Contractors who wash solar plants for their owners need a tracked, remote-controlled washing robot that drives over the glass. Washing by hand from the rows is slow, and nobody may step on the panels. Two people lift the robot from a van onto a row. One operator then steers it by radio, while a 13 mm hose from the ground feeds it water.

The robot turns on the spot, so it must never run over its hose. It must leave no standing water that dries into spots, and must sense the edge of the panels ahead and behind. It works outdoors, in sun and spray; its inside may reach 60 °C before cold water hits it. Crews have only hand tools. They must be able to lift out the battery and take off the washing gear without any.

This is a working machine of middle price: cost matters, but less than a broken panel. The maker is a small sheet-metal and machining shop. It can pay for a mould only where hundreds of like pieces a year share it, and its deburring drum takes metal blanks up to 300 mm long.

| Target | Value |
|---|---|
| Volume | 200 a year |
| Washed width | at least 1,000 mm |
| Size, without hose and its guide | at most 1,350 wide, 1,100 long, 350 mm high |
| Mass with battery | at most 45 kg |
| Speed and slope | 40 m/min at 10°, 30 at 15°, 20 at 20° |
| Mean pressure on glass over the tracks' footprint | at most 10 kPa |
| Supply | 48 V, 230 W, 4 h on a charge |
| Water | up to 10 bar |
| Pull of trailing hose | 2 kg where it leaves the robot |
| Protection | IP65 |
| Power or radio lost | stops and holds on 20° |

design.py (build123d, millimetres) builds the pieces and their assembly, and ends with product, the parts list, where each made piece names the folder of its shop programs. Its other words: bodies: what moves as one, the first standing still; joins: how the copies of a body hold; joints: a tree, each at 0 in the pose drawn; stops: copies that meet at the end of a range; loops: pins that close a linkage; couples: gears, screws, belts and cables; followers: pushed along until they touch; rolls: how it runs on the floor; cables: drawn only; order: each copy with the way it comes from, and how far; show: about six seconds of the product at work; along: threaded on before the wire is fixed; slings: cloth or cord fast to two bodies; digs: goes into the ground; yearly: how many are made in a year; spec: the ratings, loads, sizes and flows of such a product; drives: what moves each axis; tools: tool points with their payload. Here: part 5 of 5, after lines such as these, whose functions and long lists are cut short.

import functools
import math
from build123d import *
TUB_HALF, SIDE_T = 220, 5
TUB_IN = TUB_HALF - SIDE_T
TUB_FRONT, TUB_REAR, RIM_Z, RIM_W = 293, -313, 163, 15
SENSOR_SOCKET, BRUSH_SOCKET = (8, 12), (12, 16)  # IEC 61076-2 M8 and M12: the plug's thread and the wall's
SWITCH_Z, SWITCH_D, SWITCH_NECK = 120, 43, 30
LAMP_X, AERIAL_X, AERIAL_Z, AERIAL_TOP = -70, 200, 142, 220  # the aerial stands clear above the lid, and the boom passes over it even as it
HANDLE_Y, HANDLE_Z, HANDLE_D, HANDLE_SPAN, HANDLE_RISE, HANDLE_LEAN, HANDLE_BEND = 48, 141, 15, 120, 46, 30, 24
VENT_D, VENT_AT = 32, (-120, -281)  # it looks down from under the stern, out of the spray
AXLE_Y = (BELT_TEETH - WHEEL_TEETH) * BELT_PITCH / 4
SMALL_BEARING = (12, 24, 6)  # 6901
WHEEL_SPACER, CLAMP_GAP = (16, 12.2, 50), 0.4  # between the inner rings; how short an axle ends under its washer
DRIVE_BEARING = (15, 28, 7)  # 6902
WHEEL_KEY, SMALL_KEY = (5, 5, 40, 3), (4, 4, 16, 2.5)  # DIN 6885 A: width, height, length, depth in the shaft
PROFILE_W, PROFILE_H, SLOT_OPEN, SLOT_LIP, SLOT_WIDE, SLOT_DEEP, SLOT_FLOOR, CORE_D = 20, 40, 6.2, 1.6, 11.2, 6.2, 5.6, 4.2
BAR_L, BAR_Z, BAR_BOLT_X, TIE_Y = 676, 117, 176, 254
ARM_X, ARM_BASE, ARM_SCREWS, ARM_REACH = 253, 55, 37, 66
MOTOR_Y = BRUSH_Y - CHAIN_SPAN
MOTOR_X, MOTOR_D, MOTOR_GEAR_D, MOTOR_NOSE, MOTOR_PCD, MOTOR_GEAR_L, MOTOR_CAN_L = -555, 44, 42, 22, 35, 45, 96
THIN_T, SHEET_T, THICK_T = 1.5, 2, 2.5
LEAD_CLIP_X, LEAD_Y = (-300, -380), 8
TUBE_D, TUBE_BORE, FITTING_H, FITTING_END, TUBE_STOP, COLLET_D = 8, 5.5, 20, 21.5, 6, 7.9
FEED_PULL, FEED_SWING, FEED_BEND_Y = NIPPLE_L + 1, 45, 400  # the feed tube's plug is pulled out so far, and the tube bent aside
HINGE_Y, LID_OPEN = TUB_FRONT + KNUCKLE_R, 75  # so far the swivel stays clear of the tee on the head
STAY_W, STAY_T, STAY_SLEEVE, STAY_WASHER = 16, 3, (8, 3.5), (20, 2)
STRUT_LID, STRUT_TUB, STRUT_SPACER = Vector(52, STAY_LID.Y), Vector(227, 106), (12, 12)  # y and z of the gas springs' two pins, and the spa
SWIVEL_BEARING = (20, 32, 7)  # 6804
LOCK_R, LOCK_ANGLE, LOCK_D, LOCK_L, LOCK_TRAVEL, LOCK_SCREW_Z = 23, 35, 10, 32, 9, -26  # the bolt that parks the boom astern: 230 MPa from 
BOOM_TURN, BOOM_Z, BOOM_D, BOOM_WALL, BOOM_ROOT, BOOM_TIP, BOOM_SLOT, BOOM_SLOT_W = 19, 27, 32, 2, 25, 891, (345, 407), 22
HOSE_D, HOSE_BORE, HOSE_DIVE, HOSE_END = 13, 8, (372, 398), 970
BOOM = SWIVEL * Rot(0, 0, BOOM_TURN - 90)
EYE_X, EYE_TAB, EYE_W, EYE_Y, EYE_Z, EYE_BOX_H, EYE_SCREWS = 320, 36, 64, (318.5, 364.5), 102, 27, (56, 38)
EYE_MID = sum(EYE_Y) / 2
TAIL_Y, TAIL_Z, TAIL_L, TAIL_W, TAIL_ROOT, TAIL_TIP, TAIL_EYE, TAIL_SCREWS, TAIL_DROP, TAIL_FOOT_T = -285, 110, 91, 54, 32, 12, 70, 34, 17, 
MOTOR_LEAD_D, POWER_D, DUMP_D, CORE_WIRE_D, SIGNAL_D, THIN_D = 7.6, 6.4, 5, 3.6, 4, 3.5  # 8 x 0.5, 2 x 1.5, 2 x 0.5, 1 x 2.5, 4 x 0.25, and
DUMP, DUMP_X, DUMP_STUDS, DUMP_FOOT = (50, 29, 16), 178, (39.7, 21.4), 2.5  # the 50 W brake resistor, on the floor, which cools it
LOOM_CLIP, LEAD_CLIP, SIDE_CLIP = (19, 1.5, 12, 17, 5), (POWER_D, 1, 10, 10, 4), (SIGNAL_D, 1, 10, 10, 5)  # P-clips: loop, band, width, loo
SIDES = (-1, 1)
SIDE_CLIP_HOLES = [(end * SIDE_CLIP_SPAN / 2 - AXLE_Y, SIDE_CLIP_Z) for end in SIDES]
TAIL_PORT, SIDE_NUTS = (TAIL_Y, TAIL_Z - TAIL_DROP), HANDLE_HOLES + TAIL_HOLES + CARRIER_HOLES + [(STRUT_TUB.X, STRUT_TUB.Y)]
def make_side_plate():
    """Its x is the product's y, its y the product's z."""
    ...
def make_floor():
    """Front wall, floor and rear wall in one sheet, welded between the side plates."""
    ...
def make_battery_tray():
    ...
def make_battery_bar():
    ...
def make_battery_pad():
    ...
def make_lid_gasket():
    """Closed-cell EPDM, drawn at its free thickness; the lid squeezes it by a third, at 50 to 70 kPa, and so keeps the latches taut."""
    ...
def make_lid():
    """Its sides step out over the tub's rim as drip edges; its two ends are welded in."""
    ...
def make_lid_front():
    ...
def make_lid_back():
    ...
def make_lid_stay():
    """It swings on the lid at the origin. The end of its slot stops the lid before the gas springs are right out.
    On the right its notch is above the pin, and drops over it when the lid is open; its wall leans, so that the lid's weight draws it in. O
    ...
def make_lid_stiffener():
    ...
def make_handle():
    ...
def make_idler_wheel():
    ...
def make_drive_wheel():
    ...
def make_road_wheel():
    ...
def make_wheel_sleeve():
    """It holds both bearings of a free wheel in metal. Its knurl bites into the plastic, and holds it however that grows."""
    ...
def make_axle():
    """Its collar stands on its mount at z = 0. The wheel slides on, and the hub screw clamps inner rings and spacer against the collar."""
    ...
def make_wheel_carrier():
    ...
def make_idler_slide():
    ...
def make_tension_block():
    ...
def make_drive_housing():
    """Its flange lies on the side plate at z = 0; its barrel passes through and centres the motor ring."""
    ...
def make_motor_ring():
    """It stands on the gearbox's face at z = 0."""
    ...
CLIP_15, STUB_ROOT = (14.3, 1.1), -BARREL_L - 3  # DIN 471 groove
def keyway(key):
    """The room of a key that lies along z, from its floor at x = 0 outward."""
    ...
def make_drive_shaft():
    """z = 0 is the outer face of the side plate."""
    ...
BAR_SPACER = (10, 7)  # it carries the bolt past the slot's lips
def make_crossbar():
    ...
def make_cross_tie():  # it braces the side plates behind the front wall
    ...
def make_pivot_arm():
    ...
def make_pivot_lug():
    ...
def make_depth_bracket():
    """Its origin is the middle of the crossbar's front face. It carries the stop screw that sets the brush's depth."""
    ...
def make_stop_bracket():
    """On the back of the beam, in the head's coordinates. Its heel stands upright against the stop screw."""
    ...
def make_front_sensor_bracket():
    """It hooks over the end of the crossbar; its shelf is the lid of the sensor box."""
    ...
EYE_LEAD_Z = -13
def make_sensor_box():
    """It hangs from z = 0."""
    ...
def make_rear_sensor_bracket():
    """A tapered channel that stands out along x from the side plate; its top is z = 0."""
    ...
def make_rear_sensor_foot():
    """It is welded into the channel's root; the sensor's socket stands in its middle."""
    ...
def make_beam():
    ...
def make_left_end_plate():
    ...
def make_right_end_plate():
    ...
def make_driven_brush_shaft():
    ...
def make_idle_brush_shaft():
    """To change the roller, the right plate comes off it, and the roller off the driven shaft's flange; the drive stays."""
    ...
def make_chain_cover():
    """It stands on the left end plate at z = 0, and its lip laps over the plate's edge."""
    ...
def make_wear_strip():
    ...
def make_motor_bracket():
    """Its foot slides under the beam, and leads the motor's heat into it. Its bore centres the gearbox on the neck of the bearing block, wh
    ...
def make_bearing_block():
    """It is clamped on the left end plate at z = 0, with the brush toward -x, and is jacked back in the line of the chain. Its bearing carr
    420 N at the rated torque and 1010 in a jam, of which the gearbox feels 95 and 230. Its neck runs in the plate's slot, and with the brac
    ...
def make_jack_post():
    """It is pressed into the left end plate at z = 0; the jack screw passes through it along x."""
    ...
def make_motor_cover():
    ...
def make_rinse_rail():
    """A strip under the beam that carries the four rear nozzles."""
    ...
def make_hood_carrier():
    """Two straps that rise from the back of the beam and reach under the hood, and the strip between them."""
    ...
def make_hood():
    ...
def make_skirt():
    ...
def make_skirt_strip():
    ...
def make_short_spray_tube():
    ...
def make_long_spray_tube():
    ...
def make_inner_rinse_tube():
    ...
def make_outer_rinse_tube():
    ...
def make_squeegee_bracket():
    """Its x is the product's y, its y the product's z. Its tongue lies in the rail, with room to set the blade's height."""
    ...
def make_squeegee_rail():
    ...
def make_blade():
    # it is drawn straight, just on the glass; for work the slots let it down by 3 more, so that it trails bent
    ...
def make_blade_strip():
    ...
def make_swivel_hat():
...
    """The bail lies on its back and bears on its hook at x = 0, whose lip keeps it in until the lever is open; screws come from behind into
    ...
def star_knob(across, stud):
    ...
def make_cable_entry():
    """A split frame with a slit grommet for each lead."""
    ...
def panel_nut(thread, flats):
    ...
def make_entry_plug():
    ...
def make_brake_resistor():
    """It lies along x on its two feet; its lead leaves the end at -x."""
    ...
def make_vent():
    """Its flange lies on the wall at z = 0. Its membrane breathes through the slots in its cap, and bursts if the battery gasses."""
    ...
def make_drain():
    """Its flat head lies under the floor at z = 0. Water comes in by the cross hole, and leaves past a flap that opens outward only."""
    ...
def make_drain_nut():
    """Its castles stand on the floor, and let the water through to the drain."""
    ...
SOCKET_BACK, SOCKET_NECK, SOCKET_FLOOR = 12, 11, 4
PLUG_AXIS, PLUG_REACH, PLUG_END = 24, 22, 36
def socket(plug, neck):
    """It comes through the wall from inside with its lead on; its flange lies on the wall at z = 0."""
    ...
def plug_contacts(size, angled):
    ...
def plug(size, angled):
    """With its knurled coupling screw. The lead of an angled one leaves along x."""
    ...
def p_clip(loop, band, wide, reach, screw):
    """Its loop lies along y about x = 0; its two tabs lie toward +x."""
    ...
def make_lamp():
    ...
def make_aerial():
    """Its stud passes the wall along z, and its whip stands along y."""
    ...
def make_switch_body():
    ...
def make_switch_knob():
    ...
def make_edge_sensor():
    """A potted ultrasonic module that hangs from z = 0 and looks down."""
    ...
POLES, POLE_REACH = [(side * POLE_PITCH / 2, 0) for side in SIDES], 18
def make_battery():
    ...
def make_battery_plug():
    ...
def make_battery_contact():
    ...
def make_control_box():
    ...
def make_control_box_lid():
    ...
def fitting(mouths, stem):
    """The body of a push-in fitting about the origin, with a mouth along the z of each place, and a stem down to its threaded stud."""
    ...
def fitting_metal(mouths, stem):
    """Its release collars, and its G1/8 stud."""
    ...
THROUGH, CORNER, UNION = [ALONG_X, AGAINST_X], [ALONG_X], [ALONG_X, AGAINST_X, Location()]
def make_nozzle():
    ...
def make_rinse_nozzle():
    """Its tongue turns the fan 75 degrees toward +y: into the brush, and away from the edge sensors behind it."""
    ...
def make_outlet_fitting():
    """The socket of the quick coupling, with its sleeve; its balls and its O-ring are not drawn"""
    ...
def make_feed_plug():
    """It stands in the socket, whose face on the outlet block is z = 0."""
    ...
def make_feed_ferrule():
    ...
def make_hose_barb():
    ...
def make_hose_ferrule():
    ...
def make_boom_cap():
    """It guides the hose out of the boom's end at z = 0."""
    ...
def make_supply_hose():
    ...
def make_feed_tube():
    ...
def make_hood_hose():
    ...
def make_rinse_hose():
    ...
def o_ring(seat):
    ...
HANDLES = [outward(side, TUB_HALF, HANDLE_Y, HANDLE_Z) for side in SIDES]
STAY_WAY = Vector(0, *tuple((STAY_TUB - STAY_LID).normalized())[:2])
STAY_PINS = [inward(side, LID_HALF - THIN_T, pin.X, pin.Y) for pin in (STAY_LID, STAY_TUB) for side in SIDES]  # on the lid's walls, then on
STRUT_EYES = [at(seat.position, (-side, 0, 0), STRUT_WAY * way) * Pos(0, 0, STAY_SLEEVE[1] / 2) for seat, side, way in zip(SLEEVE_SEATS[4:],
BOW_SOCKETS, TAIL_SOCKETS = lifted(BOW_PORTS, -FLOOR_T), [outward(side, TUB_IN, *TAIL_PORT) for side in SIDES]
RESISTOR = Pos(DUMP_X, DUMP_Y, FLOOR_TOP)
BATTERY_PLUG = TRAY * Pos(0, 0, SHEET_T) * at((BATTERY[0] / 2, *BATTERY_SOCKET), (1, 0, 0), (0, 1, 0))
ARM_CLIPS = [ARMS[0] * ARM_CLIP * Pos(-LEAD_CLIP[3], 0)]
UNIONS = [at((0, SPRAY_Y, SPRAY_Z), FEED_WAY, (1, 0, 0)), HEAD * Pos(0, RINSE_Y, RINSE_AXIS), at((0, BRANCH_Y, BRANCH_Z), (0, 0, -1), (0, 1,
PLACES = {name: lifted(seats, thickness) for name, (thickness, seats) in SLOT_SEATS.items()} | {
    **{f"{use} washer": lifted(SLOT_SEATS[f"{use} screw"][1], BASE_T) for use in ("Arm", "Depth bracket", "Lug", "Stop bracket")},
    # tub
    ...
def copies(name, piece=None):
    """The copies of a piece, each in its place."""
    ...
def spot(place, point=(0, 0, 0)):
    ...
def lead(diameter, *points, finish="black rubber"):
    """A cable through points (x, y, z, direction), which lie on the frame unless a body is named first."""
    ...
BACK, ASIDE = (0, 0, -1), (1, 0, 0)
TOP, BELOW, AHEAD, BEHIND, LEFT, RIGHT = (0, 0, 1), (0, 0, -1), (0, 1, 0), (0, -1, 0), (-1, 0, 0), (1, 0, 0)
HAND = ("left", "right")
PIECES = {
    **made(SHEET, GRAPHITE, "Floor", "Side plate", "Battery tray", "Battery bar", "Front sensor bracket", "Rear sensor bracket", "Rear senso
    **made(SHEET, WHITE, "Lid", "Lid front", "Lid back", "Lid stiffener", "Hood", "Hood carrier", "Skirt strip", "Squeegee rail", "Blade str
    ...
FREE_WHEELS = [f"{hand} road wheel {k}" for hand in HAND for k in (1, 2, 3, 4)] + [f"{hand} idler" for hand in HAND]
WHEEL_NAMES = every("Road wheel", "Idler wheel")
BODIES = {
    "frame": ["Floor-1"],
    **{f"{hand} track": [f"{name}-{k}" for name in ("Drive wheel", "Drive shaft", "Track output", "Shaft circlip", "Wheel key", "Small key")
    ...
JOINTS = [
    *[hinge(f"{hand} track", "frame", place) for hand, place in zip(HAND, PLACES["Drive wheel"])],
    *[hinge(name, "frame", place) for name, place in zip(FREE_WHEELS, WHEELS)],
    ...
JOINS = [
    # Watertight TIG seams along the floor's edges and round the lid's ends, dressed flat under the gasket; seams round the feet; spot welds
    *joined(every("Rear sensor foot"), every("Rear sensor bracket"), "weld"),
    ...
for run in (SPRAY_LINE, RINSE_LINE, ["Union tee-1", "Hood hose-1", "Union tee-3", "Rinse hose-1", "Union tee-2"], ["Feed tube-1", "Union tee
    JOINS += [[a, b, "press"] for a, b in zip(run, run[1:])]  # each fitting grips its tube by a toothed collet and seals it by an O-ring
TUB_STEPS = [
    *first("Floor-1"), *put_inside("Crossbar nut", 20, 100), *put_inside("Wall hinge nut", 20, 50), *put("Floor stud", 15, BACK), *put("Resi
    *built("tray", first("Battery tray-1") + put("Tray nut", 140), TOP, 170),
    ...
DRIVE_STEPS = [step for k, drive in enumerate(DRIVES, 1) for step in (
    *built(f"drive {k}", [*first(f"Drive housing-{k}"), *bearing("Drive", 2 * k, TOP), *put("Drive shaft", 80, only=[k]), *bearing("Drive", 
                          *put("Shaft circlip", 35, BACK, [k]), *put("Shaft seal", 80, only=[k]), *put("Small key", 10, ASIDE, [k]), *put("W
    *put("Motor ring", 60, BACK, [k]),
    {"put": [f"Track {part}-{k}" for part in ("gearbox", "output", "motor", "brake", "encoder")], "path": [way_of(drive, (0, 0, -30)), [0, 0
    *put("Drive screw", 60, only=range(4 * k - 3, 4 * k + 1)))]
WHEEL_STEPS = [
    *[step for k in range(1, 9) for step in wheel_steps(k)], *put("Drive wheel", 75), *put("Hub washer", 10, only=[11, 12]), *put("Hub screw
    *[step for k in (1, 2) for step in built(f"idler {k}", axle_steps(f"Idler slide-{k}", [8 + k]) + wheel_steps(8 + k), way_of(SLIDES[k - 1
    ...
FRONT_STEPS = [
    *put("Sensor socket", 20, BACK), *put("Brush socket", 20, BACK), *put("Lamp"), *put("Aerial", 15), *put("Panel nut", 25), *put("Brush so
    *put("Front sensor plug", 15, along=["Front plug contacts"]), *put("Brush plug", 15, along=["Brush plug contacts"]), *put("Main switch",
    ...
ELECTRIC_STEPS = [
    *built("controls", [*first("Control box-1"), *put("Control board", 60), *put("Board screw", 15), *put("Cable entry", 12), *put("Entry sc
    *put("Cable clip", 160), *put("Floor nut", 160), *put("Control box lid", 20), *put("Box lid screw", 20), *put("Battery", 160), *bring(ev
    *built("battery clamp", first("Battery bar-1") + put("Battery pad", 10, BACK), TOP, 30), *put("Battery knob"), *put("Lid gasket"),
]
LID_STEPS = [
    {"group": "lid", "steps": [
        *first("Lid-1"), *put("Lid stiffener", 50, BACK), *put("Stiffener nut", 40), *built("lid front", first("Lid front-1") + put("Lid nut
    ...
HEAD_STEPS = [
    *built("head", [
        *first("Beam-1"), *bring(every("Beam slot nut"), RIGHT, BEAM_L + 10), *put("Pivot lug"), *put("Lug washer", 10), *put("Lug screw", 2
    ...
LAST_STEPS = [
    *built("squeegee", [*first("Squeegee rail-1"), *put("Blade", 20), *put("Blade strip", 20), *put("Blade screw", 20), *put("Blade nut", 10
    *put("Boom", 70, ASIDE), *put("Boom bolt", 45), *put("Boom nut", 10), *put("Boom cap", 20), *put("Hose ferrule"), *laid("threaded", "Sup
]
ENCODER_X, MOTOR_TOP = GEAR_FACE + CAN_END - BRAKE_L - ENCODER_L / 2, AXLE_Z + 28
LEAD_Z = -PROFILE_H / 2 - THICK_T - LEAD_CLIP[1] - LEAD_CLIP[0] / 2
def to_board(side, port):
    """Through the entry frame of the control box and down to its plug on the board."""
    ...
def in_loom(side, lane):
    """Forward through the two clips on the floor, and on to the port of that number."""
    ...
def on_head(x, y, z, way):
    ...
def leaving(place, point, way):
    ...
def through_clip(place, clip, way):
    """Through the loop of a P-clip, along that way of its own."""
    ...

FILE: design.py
def sensor_leads(side, bow, tail):
    out, inward_way, slot_y, slot_z = (side, 0, 0), (-side, 0, 0), TUB_FRONT + PROFILE_W / 2, BAR_Z - PROFILE_H / 2 + 3.3
    eye_z, clip_x = EYE_Z - THICK_T + EYE_LEAD_Z, TUB_IN - SIDE_CLIP[1] - SIDE_CLIP[0] / 2
    return [lead(SIGNAL_D, leaving(bow, (PLUG_REACH, 0, PLUG_AXIS), ASIDE), (side * 152, 299, 64, (0.5 * side, 0.1, 1)), (side * 182, slot_y, slot_z - 6, (side, 0, 0.3)),
                 (side * (SLOT_COVER_X[0] - 3), slot_y, slot_z, out), (side * (SLOT_COVER_X[1] + 2), slot_y, slot_z, out),
                 (side * (EYE_X - 18), slot_y - 3, eye_z, out), (side * EYE_X, EYE_Y[0] + 1, eye_z, AHEAD), (side * EYE_X, EYE_MID - 14, eye_z, AHEAD)),
            lead(SIGNAL_D, leaving(bow, (0, 0, -SOCKET_BACK), BACK), (side * 118, 244, 76, (side, -0.8, 0)), (side * 142, 218, 66, (0, -1, -0.3)), *to_board(side, 4)),
            lead(SIGNAL_D, (side * (TUB_HALF + TAIL_EYE - 14), *TAIL_PORT, inward_way), leaving(tail, (0, 0, PLUG_END), BACK)),
            lead(SIGNAL_D, leaving(tail, (0, 0, -SOCKET_BACK), BACK), (side * 187, -268, TAIL_PORT[1], AHEAD), (side * clip_x, SIDE_CLIP_HOLES[0][0] - 8, TAIL_PORT[1], AHEAD),
                 (side * clip_x, SIDE_CLIP_HOLES[1][0] + 8, TAIL_PORT[1], AHEAD), *in_loom(side, 2))]


# Rails    48 V  battery, 8 A at the motors' ratings and 16.5 A at all their peaks, behind its 20 A fuse and the main switch, which cuts everything; 15 A fuse on the board.
#                All that lies on it bears 100 V, and D1 clamps spikes under that
#          12 V  step-down converter on the board, 1 A: gate drive, lamp          3.3 V  converter, 0.5 A: controller, radio, heading sensor, encoders, edge sensors
# Track motors (2 A, 4 A peak)    bridges Q9 to Q16 with drivers U5 to U8, which also brake; their brakes (48 V, 0.15 A, applied without current) switches Q2 and Q3;
#                                 their encoders two inputs each: one lead of 8 x 0.5 each, from J3 and J4
# Brush motor (3.5 A, 8 A peak)   half bridge Q5 and Q6 with driver U9, behind a 10 A fuse of its own; its socket is dead when it is off: 2 x 1.5 from J2, through the M12 plug in the bow,
#                                 to a clip under the left arm, and in a hanging loop of 165 to two clips under the beam; the lifted head needs 145 of it
# Brake resistor (7 A peak)       what the battery refuses of the braking power: comparator U15 switches Q7 on at 57.5 V and off at 56.4, without the controller, and at 61 V trips the stop;
#                                 28 W down a slope of 20 degrees, behind a fuse of its own: 2 x 0.5 from J11
# Overload                        each motor's shunt has an amplifier (U10 to U12) and an input of its own, and a comparator (U13) that chops its driver at the peak current
# Stop                            the remote control's stop button, a lost radio link or a hung controller lets the watchdog U14 fall: all drivers off, both brakes on
# Edge sensors (3.3 V)            trigger and echo: 4 x 0.25 from J5 to J8, each through an M8 plug; the front pair along the crossbar's lower slot
# Lamp (12 V)  Q4: 2 x 0.25 from J9          Aerial  coaxial lead from U3          Supply  two cores of 2.5 from the battery's plug to the switch, and 2 x 1.5 on to J1
CABLES = [
    *[lead(CORE_WIRE_D, (*spot(BATTERY_PLUG, (*pole, POLE_REACH)), RIGHT), (174 + 3 * side, -122, 124, BEHIND), (168 + 3 * side, -205, 127, BEHIND), (125, -245 - 3 * side, 127, LEFT),
           (26, -245 - 3 * side, 127, LEFT), (4 * side, TUB_REAR + 42, SWITCH_Z + 7, BEHIND), finish=colour) for side, pole, colour in zip(SIDES, POLES, ("black rubber", "red rubber"))],
    lead(POWER_D, (0, TUB_REAR + 42, SWITCH_Z - 7, AHEAD), (26, -245, 113, RIGHT), (125, -240, 110, RIGHT), (176, -190, 96, (0, 1, -0.2)), (178, -125, 48, (0, 1, -0.9)), *in_loom(1, 3)),
    *[lead(MOTOR_LEAD_D, (side * ENCODER_X, -AXLE_Y, MOTOR_TOP, TOP), (side * (ENCODER_X + 30), -192, MOTOR_TOP + 30, (side, 0, 0)), (side * 115, -180, 102, (side, 0.4, -0.2)),
           (side * 152, -130, 66, (0.3 * side, 1, -0.7)), *in_loom(side, 0)) for side in SIDES],
    *[cable for side, bow, tail in zip(SIDES, BOW_SOCKETS, TAIL_SOCKETS) for cable in sensor_leads(side, bow, tail)],
    lead(THIN_D, (LAMP_X, TUB_REAR + 22, SWITCH_Z, AHEAD), (LAMP_X - 20, -271, SWITCH_Z, LEFT), (-135, -258, 108, (-1, 0.6, -0.2)), (-164, -190, 94, (0, 1, -0.2)), (-165, -125, 48, (0, 1, -0.9)), *in_loom(-1, 1)),
    lead(THIN_D, (AERIAL_X, TUB_REAR + 10, AERIAL_Z, AHEAD), (190, -262, 112, (-0.4, 1, -0.6)), (188, -215, 104, AHEAD), (186, -170, 102, (-0.3, 1, -0.1)), (165, -125, 52, (0, 1, -1)), *in_loom(1, 1)),
    lead(POWER_D, leaving(BOW_SOCKETS[2], (0, 0, -SOCKET_BACK), BACK), (-178, 228, 74, (0.1, -1, -0.2)), *to_board(-1, 3)),
    lead(POWER_D, leaving(BOW_SOCKETS[2], (PLUG_REACH, 0, PLUG_AXIS), ASIDE), (-238, 287, 48, (-0.7, -0.25, 0.65)), (-251, 286, 76, (-0.15, 0.45, 0.9)), *through_clip(ARM_CLIPS[0], LEAD_CLIP, BEHIND),
         (-ARM_X, 352, 63, (0, 0.1, -1)), (-251, 381, 32, (0, 1, -0.1)), (-259, 408, 45, (-0.5, 0.45, 0.8)),
         on_head(LEAD_CLIP_X[0] + 8, LEAD_Y, LEAD_Z, LEFT), on_head(LEAD_CLIP_X[1] - 8, LEAD_Y, LEAD_Z, LEFT), on_head(-425, -14, -44, (-0.5, -1, 0)), on_head(-432, MOTOR_Y, 0.5 - MOTOR_D / 2, TOP)),
    lead(DUMP_D, leaving(RESISTOR, (-DUMP[0] / 2, 0, DUMP[2] / 2), LEFT), *to_board(1, 5)),
]

WATER_BAR = 10
# The water is turned on at its supply. It runs through hose and swivel to the coupler, through plug and feed tube to the head's tee, and on to the farthest nozzle
WATER_WAY = [spot(BOOM, (HOSE_END - 3, 0, BOOM_Z)), spot(PLACES["Outlet fitting"][0], (0, 0, 3)), spot(UNIONS[2], (4 - FITTING_END, 0, 0)), spot(PLACES["Nozzle"][0], (0, 0, -9))]

if __name__ == "__main__":
    assembly = Compound(children=[
        *copies("Floor", make_floor()),  # Floor
        *copies("Side plate", make_side_plate()),  # Side plate
        *copies("Battery tray", make_battery_tray()),  # Battery tray
        *copies("Lid gasket", make_lid_gasket()),  # Lid gasket
        *copies("Vent", make_vent()),  # Vent
        *copies("Vent nut", panel_nut(VENT_D, 41)),  # Vent nut
        *copies("Drain", make_drain()),  # Drain
        *copies("Drain nut", make_drain_nut()),  # Drain nut
        *copies("Cross tie", make_cross_tie()),  # Cross tie
        *copies("Handle", make_handle()),  # Handle
        *copies("Wheel carrier", make_wheel_carrier()),  # Wheel carrier
        *copies("Idler slide", make_idler_slide()),  # Idler slide
        *copies("Slide nut", make_blind_nut()),  # Slide nut
        *copies("Tension block", make_tension_block()),  # Tension block
        *copies("Axle", make_axle()),  # Axle
        *copies("Road wheel", make_road_wheel()),  # Road wheel
        *copies("Idler wheel", make_idler_wheel()),  # Idler wheel
        *copies("Wheel sleeve", make_wheel_sleeve()),  # Wheel sleeve
        *copies("Wheel spacer", sleeve_of(*WHEEL_SPACER[:2], 0, WHEEL_SPACER[2])),  # Wheel spacer
        *copies("Wheel bearing inner", inner_ring(*SMALL_BEARING)),  # Wheel bearing inner
        *copies("Wheel bearing outer", outer_ring(*SMALL_BEARING)),  # Wheel bearing outer
        *copies("Hub washer", make_hub_washer()),  # Hub washer
        *copies("Track belt", make_track_belt()),  # Track belt
        *copies("Track tread", make_track_tread()),  # Track tread
        *copies("Drive housing", make_drive_housing()),  # Drive housing
        *copies("Drive shaft", make_drive_shaft()),  # Drive shaft
        *copies("Drive bearing inner", inner_ring(*DRIVE_BEARING)),  # Drive bearing inner
        *copies("Drive bearing outer", outer_ring(*DRIVE_BEARING)),  # Drive bearing outer
        *copies("Shaft seal", make_shaft_seal()),  # Shaft seal
        *copies("Shaft circlip", circlip(CLIP_15[0], 1, 1.9, 3.6)),  # Shaft circlip
        *copies("Wheel key", keyway(WHEEL_KEY)),  # Wheel key
        *copies("Small key", keyway(SMALL_KEY)),  # Small key
        *copies("Drive wheel", make_drive_wheel()),  # Drive wheel
        *copies("Motor ring", make_motor_ring()),  # Motor ring
        *copies("Track gearbox", make_track_gearbox()),  # Track gearbox
        *copies("Track output", make_track_output()),  # Track output
        *copies("Track motor", make_track_motor()),  # Track motor
        *copies("Track brake", make_track_brake()),  # Track brake
        *copies("Track encoder", make_track_encoder()),  # Track encoder
        *copies("Crossbar", make_crossbar()),  # Crossbar
        *copies("Crossbar cap", make_end_cap()),  # Crossbar cap
        *copies("Crossbar spacer", sleeve_of(BAR_SPACER[0], 5.3, 0, BAR_SPACER[1])),  # Crossbar spacer
        *copies("Slot cover", make_slot_cover()),  # Slot cover
        *copies("Crossbar slot nut", make_slot_nut()),  # Crossbar slot nut
        *copies("Pivot arm", make_pivot_arm()),  # Pivot arm
        *copies("Pivot bush", make_pivot_bush()),  # Pivot bush
        *copies("Depth bracket", make_depth_bracket()),  # Depth bracket
        *copies("Front sensor bracket", make_front_sensor_bracket()),  # Front sensor bracket
        *copies("Sensor box", make_sensor_box()),  # Sensor box
        *copies("Rear sensor bracket", make_rear_sensor_bracket()),  # Rear sensor bracket
        *copies("Rear sensor foot", make_rear_sensor_foot()),  # Rear sensor foot
        *copies("Edge sensor", make_edge_sensor()),  # Edge sensor
        *copies("Squeegee bracket", make_squeegee_bracket()),  # Squeegee bracket
        *copies("Squeegee rail", make_squeegee_rail()),  # Squeegee rail
        *copies("Blade", make_blade()),  # Blade
        *copies("Blade strip", make_blade_strip()),  # Blade strip
        *copies("Knob", star_knob(34, 20)),  # Knob
        *copies("Panel nut", panel_nut(12, 17)),  # Panel nut
        *copies("Cable entry", make_cable_entry()),  # Cable entry
        *copies("Entry plug", make_entry_plug()),  # Entry plug
        *copies("Brake resistor", make_brake_resistor()),  # Brake resistor
        *copies("Sensor socket", socket(*SENSOR_SOCKET)),  # Sensor socket
        *copies("Front sensor plug", plug(SENSOR_SOCKET[0], True)),  # Front sensor plug
        *copies("Front plug contacts", plug_contacts(SENSOR_SOCKET[0], True)),  # Front plug contacts
        *copies("Rear sensor plug", plug(SENSOR_SOCKET[0], False)),  # Rear sensor plug
        *copies("Rear plug contacts", plug_contacts(SENSOR_SOCKET[0], False)),  # Rear plug contacts
        *copies("Brush socket", socket(*BRUSH_SOCKET)),  # Brush socket
        *copies("Brush socket nut", panel_nut(BRUSH_SOCKET[1], 22)),  # Brush socket nut
        *copies("Brush plug", plug(BRUSH_SOCKET[0], True)),  # Brush plug
        *copies("Brush plug contacts", plug_contacts(BRUSH_SOCKET[0], True)),  # Brush plug contacts
        *copies("Side clip", p_clip(*SIDE_CLIP)),  # Side clip
        *copies("Cable clip", p_clip(*LOOM_CLIP)),  # Cable clip
        *copies("Lamp", make_lamp()),  # Lamp
        *copies("Aerial", make_aerial()),  # Aerial
        *copies("Main switch", make_switch_body()),  # Main switch
        *copies("Switch knob", make_switch_knob()),  # Switch knob
        *copies("Switch nut", panel_nut(SWITCH_NECK, 36)),  # Switch nut
        *copies("Control box", make_control_box()),  # Control box
        *copies("Control board", make_control_board()),  # Control board
        *copies("Control box lid", make_control_box_lid()),  # Control box lid
        *copies("Battery", make_battery()),  # Battery
        *copies("Battery plug", make_battery_plug()),  # Battery plug
        *copies("Battery contact", make_battery_contact()),  # Battery contact
        *copies("Battery bar", make_battery_bar()),  # Battery bar
        *copies("Battery knob", star_knob(32, 12)),  # Battery knob
        *copies("Battery pad", make_battery_pad()),  # Battery pad
        *copies("Lid", make_lid()),  # Lid
        *copies("Lid front", make_lid_front()),  # Lid front
        *copies("Lid back", make_lid_back()),  # Lid back
        *copies("Lid stiffener", make_lid_stiffener()),  # Lid stiffener
        *copies("Lid stay", make_lid_stay()),  # Lid stay
        *copies("Gas spring", make_gas_spring()),  # Gas spring
        *copies("Gas spring rod", make_gas_spring_rod()),  # Gas spring rod
        *copies("Strut spacer", sleeve_of(STRUT_SPACER[0], 5.3, 0, STRUT_SPACER[1])),  # Strut spacer
        *copies("Penny washer", sleeve_of(STAY_WASHER[0], 5.3, 0, STAY_WASHER[1])),  # Penny washer
        *copies("Stay sleeve", sleeve_of(STAY_SLEEVE[0], 5.3, 0, STAY_SLEEVE[1])),  # Stay sleeve
        *copies("Stay washer", sleeve_of(15, 5.3, 0, 1.2)),  # Stay washer
        *copies("Wall leaf", hinge_leaf(-1)),  # Wall leaf
        *copies("Lid leaf", hinge_leaf(1)),  # Lid leaf
        *copies("Latch base", make_latch_base()),  # Latch base
        *copies("Latch lever", make_latch_lever()),  # Latch lever
        *copies("Latch bail", make_latch_bail()),  # Latch bail
        *copies("Latch catch", make_latch_catch()),  # Latch catch
        *copies("Swivel hat", make_swivel_hat()),  # Swivel hat
        *copies("Outlet block", make_outlet_block()),  # Outlet block
        *copies("Outlet fitting", make_outlet_fitting()),  # Outlet fitting
        *copies("Feed plug", make_feed_plug()),  # Feed plug
        *copies("Feed ferrule", make_feed_ferrule()),  # Feed ferrule
        *copies("Feed tube", make_feed_tube()),  # Feed tube
        *copies("Spindle", make_spindle()),  # Spindle
        *copies("Swivel bearing inner", inner_ring(*SWIVEL_BEARING)),  # Swivel bearing inner
        *copies("Swivel bearing outer", outer_ring(*SWIVEL_BEARING)),  # Swivel bearing outer
        *copies("Spindle circlip", circlip(CLIP_20[0], 1.2, 2.2, 4)),  # Spindle circlip
        *copies("O-ring", o_ring(RING_GROOVE[0])),  # O-ring
        *copies("Port O-ring", o_ring(SPINDLE_RELIEF[0])),  # Port O-ring
        *copies("Boom lock pin", make_boom_lock_pin()),  # Boom lock pin
        *copies("Lock screw", make_lock_screw()),  # Lock screw
        *copies("Swivel sleeve", make_swivel_sleeve()),  # Swivel sleeve
        *copies("Swivel cap", make_swivel_cap()),  # Swivel cap
        *copies("Cap ring", make_cap_ring()),  # Cap ring
        *copies("Hose barb", make_hose_barb()),  # Hose barb
        *copies("Hose ferrule", make_hose_ferrule()),  # Hose ferrule
        *copies("Supply hose", make_supply_hose()),  # Supply hose
        *copies("Boom stub", make_boom_stub()),  # Boom stub
        *copies("Boom", make_boom()),  # Boom
        *copies("Boom cap", make_boom_cap()),  # Boom cap
        *copies("Beam", make_beam()),  # Beam
        *copies("Beam slot nut", make_slot_nut()),  # Beam slot nut
        *copies("Pivot lug", make_pivot_lug()),  # Pivot lug
        *copies("Spring pin body", make_spring_pin_body()),  # Spring pin body
        *copies("Spring pin", make_spring_pin()),  # Spring pin
        *copies("Stop bracket", make_stop_bracket()),  # Stop bracket
        *copies("Corner bracket", make_corner_bracket()),  # Corner bracket
        *copies("Left end plate", make_left_end_plate()),  # Left end plate
        *copies("Right end plate", make_right_end_plate()),  # Right end plate
        *copies("Brush bearing inner", inner_ring(*SMALL_BEARING)),  # Brush bearing inner
        *copies("Brush bearing outer", outer_ring(*SMALL_BEARING)),  # Brush bearing outer
        *copies("Roller core", make_roller_core()),  # Roller core
        *copies("Bristles", make_bristles()),  # Bristles
        *copies("Driven brush shaft", make_driven_brush_shaft()),  # Driven brush shaft
        *copies("Idle brush shaft", make_idle_brush_shaft()),  # Idle brush shaft
        *copies("Motor bracket", make_motor_bracket()),  # Motor bracket

        *copies("Bearing block", make_bearing_block()),  # Bearing block
        *copies("Motor bearing inner", inner_ring(*SMALL_BEARING)),  # Motor bearing inner
        *copies("Motor bearing outer", outer_ring(*SMALL_BEARING)),  # Motor bearing outer
        *copies("Jack post", make_jack_post()),  # Jack post
        *copies("Brush gearbox", make_brush_gearbox()),  # Brush gearbox
        *copies("Brush motor", make_brush_motor()),  # Brush motor
        *copies("Brush motor shaft", make_brush_motor_shaft()),  # Brush motor shaft
        *copies("Sprocket", make_sprocket()),  # Sprocket
        *copies("Chain", make_chain()),  # Chain
        *copies("Chain cover", make_chain_cover()),  # Chain cover
        *copies("Wear strip", make_wear_strip()),  # Wear strip
        *copies("Motor cover", make_motor_cover()),  # Motor cover
        *copies("Rinse rail", make_rinse_rail()),  # Rinse rail
        *copies("Lead clip", p_clip(*LEAD_CLIP)),  # Lead clip
        *copies("Hood carrier", make_hood_carrier()),  # Hood carrier
        *copies("Hood", make_hood()),  # Hood
        *copies("Skirt", make_skirt()),  # Skirt
        *copies("Skirt strip", make_skirt_strip()),  # Skirt strip
        *copies("Nozzle tee", fitting(THROUGH, True)),  # Nozzle tee
        *copies("Nozzle tee stud", fitting_metal(THROUGH, True)),  # Nozzle tee stud
        *copies("Nozzle elbow", fitting(CORNER, True)),  # Nozzle elbow
        *copies("Nozzle elbow stud", fitting_metal(CORNER, True)),  # Nozzle elbow stud
        *copies("Union tee", fitting(UNION, False)),  # Union tee
        *copies("Union tee collars", fitting_metal(UNION, False)),  # Union tee collars
        *copies("Nozzle", make_nozzle()),  # Nozzle
        *copies("Rinse nozzle", make_rinse_nozzle()),  # Rinse nozzle
        *copies("Short spray tube", make_short_spray_tube()),  # Short spray tube
        *copies("Long spray tube", make_long_spray_tube()),  # Long spray tube
        *copies("Inner rinse tube", make_inner_rinse_tube()),  # Inner rinse tube
        *copies("Outer rinse tube", make_outer_rinse_tube()),  # Outer rinse tube
        *copies("Hood hose", make_hood_hose()),  # Hood hose
        *copies("Rinse hose", make_rinse_hose()),  # Rinse hose
        *copies("Arm screw"),  # Arm screw
        *copies("Depth bracket screw"),  # Depth bracket screw
        *copies("Sensor bracket screw"),  # Sensor bracket screw
        *copies("Lug screw"),  # Lug screw
        *copies("Stop bracket screw"),  # Stop bracket screw
        *copies("Arm washer"),  # Arm washer
        *copies("Depth bracket washer"),  # Depth bracket washer
        *copies("Lug washer"),  # Lug washer
        *copies("Stop bracket washer"),  # Stop bracket washer
        *copies("Carrier strap screw"),  # Carrier strap screw
        *copies("Motor bracket screw"),  # Motor bracket screw
        *copies("Motor bracket washer"),  # Motor bracket washer
        *copies("Jack screw"),  # Jack screw
        *copies("Bearing block washer"),  # Bearing block washer
        *copies("Bearing block screw"),  # Bearing block screw
        *copies("Corner screw"),  # Corner screw
        *copies("Motor cover screw"),  # Motor cover screw
        *copies("Rinse rail screw"),  # Rinse rail screw
        *copies("Side plate nut"),  # Side plate nut
        *copies("Crossbar nut"),  # Crossbar nut
        *copies("Wall hinge nut"),  # Wall hinge nut
        *copies("Tray nut"),  # Tray nut
        *copies("Floor stud"),  # Floor stud
        *copies("Resistor stud"),  # Resistor stud
        *copies("Resistor nut"),  # Resistor nut
        *copies("Tie washer"),  # Tie washer
        *copies("Tie screw"),  # Tie screw
        *copies("Handle screw"),  # Handle screw
        *copies("Long handle screw"),  # Long handle screw
        *copies("Carrier screw"),  # Carrier screw
        *copies("Axle set screw"),  # Axle set screw
        *copies("Slide washer"),  # Slide washer
        *copies("Slide screw"),  # Slide screw
        *copies("Block screw"),  # Block screw
        *copies("Tension screw"),  # Tension screw
        *copies("Tension nut"),  # Tension nut
        *copies("Hub screw"),  # Hub screw
        *copies("Drive screw"),  # Drive screw
        *copies("Crossbar bolt"),  # Crossbar bolt
        *copies("Stop screw"),  # Stop screw
        *copies("Stop nut"),  # Stop nut
        *copies("Sensor bracket washer"),  # Sensor bracket washer
        *copies("Sensor box screw"),  # Sensor box screw
        *copies("Rear bracket screw"),  # Rear bracket screw
        *copies("Front sensor stud"),  # Front sensor stud
        *copies("Rear sensor stud"),  # Rear sensor stud
        *copies("Sensor nut"),  # Sensor nut
        *copies("Squeegee bracket screw"),  # Squeegee bracket screw
        *copies("Blade screw"),  # Blade screw
        *copies("Blade nut"),  # Blade nut
        *copies("Floor nut"),  # Floor nut
        *copies("Board screw"),  # Board screw
        *copies("Box lid screw"),  # Box lid screw
        *copies("Entry screw"),  # Entry screw
        *copies("Side clip screw"),  # Side clip screw
        *copies("Side clip nut"),  # Side clip nut
        *copies("Stiffener nut"),  # Stiffener nut
        *copies("Lid nut"),  # Lid nut
        *copies("Stay stud"),  # Stay stud
        *copies("Strut stud"),  # Strut stud
        *copies("Strut screw"),  # Strut screw
        *copies("Stay nut"),  # Stay nut
        *copies("Wall leaf screw"),  # Wall leaf screw
        *copies("Lid leaf screw"),  # Lid leaf screw
        *copies("Latch screw"),  # Latch screw
        *copies("Catch screw"),  # Catch screw
        *copies("Hat screw"),  # Hat screw
        *copies("Stub screw"),  # Stub screw
        *copies("Boom bolt"),  # Boom bolt
        *copies("Boom nut"),  # Boom nut
        *copies("End plate screw"),  # End plate screw
        *copies("Corner nut"),  # Corner nut
        *copies("Roller screw"),  # Roller screw
        *copies("Brush motor screw"),  # Brush motor screw
        *copies("Sprocket screw"),  # Sprocket screw
        *copies("Chain cover screw"),  # Chain cover screw
        *copies("Motor cover washer"),  # Motor cover washer
        *copies("Lead clip screw"),  # Lead clip screw
        *copies("Arm clip screw", make_lock_screw()),  # Arm clip screw
        *copies("Lead clip nut"),  # Lead clip nut
        *copies("Strap washer"),  # Strap washer
        *copies("Skirt screw"),  # Skirt screw
        *copies("Skirt nut"),  # Skirt nut
    ])


product = {
    "name": "Tracked solar panel washing robot",
    "yearly": 200,
    "pieces": PIECES,
    "bodies": BODIES,
    "joins": JOINS,
    "joints": JOINTS,
    "stops": [{"joint": "head", "at": 0, "between": ["Stop bracket-1", "Stop screw-1"]},  # the screw sets the brush's depth, and its nut locks it; it is drawn at one setting
              {"joint": "lid", "at": LID_OPEN, "between": ["Lid stay-2", "Stay sleeve-4"]},
              *[{"joint": "boom lock", "at": end, "between": ["Lock screw-1", "Outlet block-1"]} for end in (0, LOCK_TRAVEL)]],
    "loops": [{"type": "slot", "between": [f"{hand} stay", "frame"], "at": spot(pin), "axis": list(RIGHT), "along": list(STAY_WAY)} for hand, pin in zip(HAND, STAY_PINS[2:])]
             + [{"between": [f"{hand} rod", "frame"], "at": spot(eye), "axis": list(RIGHT)} for hand, eye in zip(HAND, STRUT_EYES[2:])],
    "slings": [["Feed tube-1", "feed", "head"]],
    "digs": ["Bristles-1"],  # they don't enter the glass, but bend on it as they come round
    "couples": [
        *[{"follows": name, "drive": f"{name.split()[0]} track", "between": [wheel, f"Drive wheel-{side}"], "belt": f"Track belt-{side}"}
          for name, wheel in zip(FREE_WHEELS, WHEEL_NAMES) for side in [1 + HAND.index(name.split()[0])]],
        {"follows": "brush motor", "drive": "brush", "between": ["Sprocket-2", "Sprocket-1"], "belt": "Chain-1"},
    ],
    "followers": [{"joint": f"{hand} bail", "between": [f"Latch bail-{k}", f"Latch catch-{k}"], "toward": -1} for k, hand in enumerate(HAND, 1)],
    # It runs on its two belts, which are drawn still; each has its own motor, and it steers by their difference
    "rolls": {"along": [0, 1, 0], "wheels": [["left track", "Drive wheel-1"], ["right track", "Drive wheel-2"], ["left idler", "Idler wheel-1"], ["right idler", "Idler wheel-2"]], "driven_by": "left track"},
    # A track needs 1 N m on the level, 3.6 in a turn on the spot, and 4.6 straight up 20 degrees with the hose; its motor gives 0.13 N m x 45 x 0.85 = 5.
    "drives": [
        *[{"joint": f"{hand} track", "by": [f"Track gearbox-{k}", f"Track output-{k}"], "rated": 5, "peak": 10, "speed": 774, "brake": True} for k, hand in enumerate(HAND, 1)],
        {"joint": "brush", "by": ["Brush gearbox-1", "Brush motor shaft-1"], "rated": 5, "peak": 12, "speed": 1500},
    ],
    "tools": [{"on": "Boom-1", "at": spot(BOOM, (BOOM_TIP, 0, BOOM_Z)), "payload_kg": 2}],  # the trailing hose
    "cables": CABLES,
    "order": TUB_STEPS + DRIVE_STEPS + WHEEL_STEPS + FRONT_STEPS + ELECTRIC_STEPS + LID_STEPS + HEAD_STEPS + LAST_STEPS,
    "show": [
        {"move": {"left track": -540, "right track": -540, "brush": 1800, "boom": -30}, "seconds": 2.2, "steady": True},
        {"move": {"left track": 0, "right track": 0, "brush": 3240, "boom": 0}, "seconds": 1.8, "steady": True},
        {"move": {"feed.slide": FEED_PULL}, "seconds": 0.2}, {"move": {"feed.turn": FEED_SWING}, "seconds": 0.2},
        {"move": {"head": 40}, "seconds": 0.7}, {"move": {"head": 0}, "seconds": 0.7},
        {"move": {"feed.turn": 0}, "seconds": 0.2}, {"move": {"feed.slide": 0}, "seconds": 0.2},
    ],
    "spec": {
        "size": [1205, None, 314], "grams": 37000, "volts": 48, "watts": 230, "ip": 65, "run_hours": 4,
        "loads": [{"in": "Swivel cap-1", "bar": WATER_BAR}, {"on": "Boom-1", "newtons": 20, "way": list(BELOW), "at": spot(BOOM, (BOOM_TIP, 0, BOOM_Z))},
                  {"on": "Handle-2", "newtons": 185, "way": list(TOP), "at": spot(HANDLES[1], (0, 0, HANDLE_RISE))}],
        "flows": [{"of": "water", "bar": WATER_BAR, "in": start, "out": end, "bore": bore} for start, end, bore in zip(WATER_WAY, WATER_WAY[1:], (5, 4, 4))],
    },
}
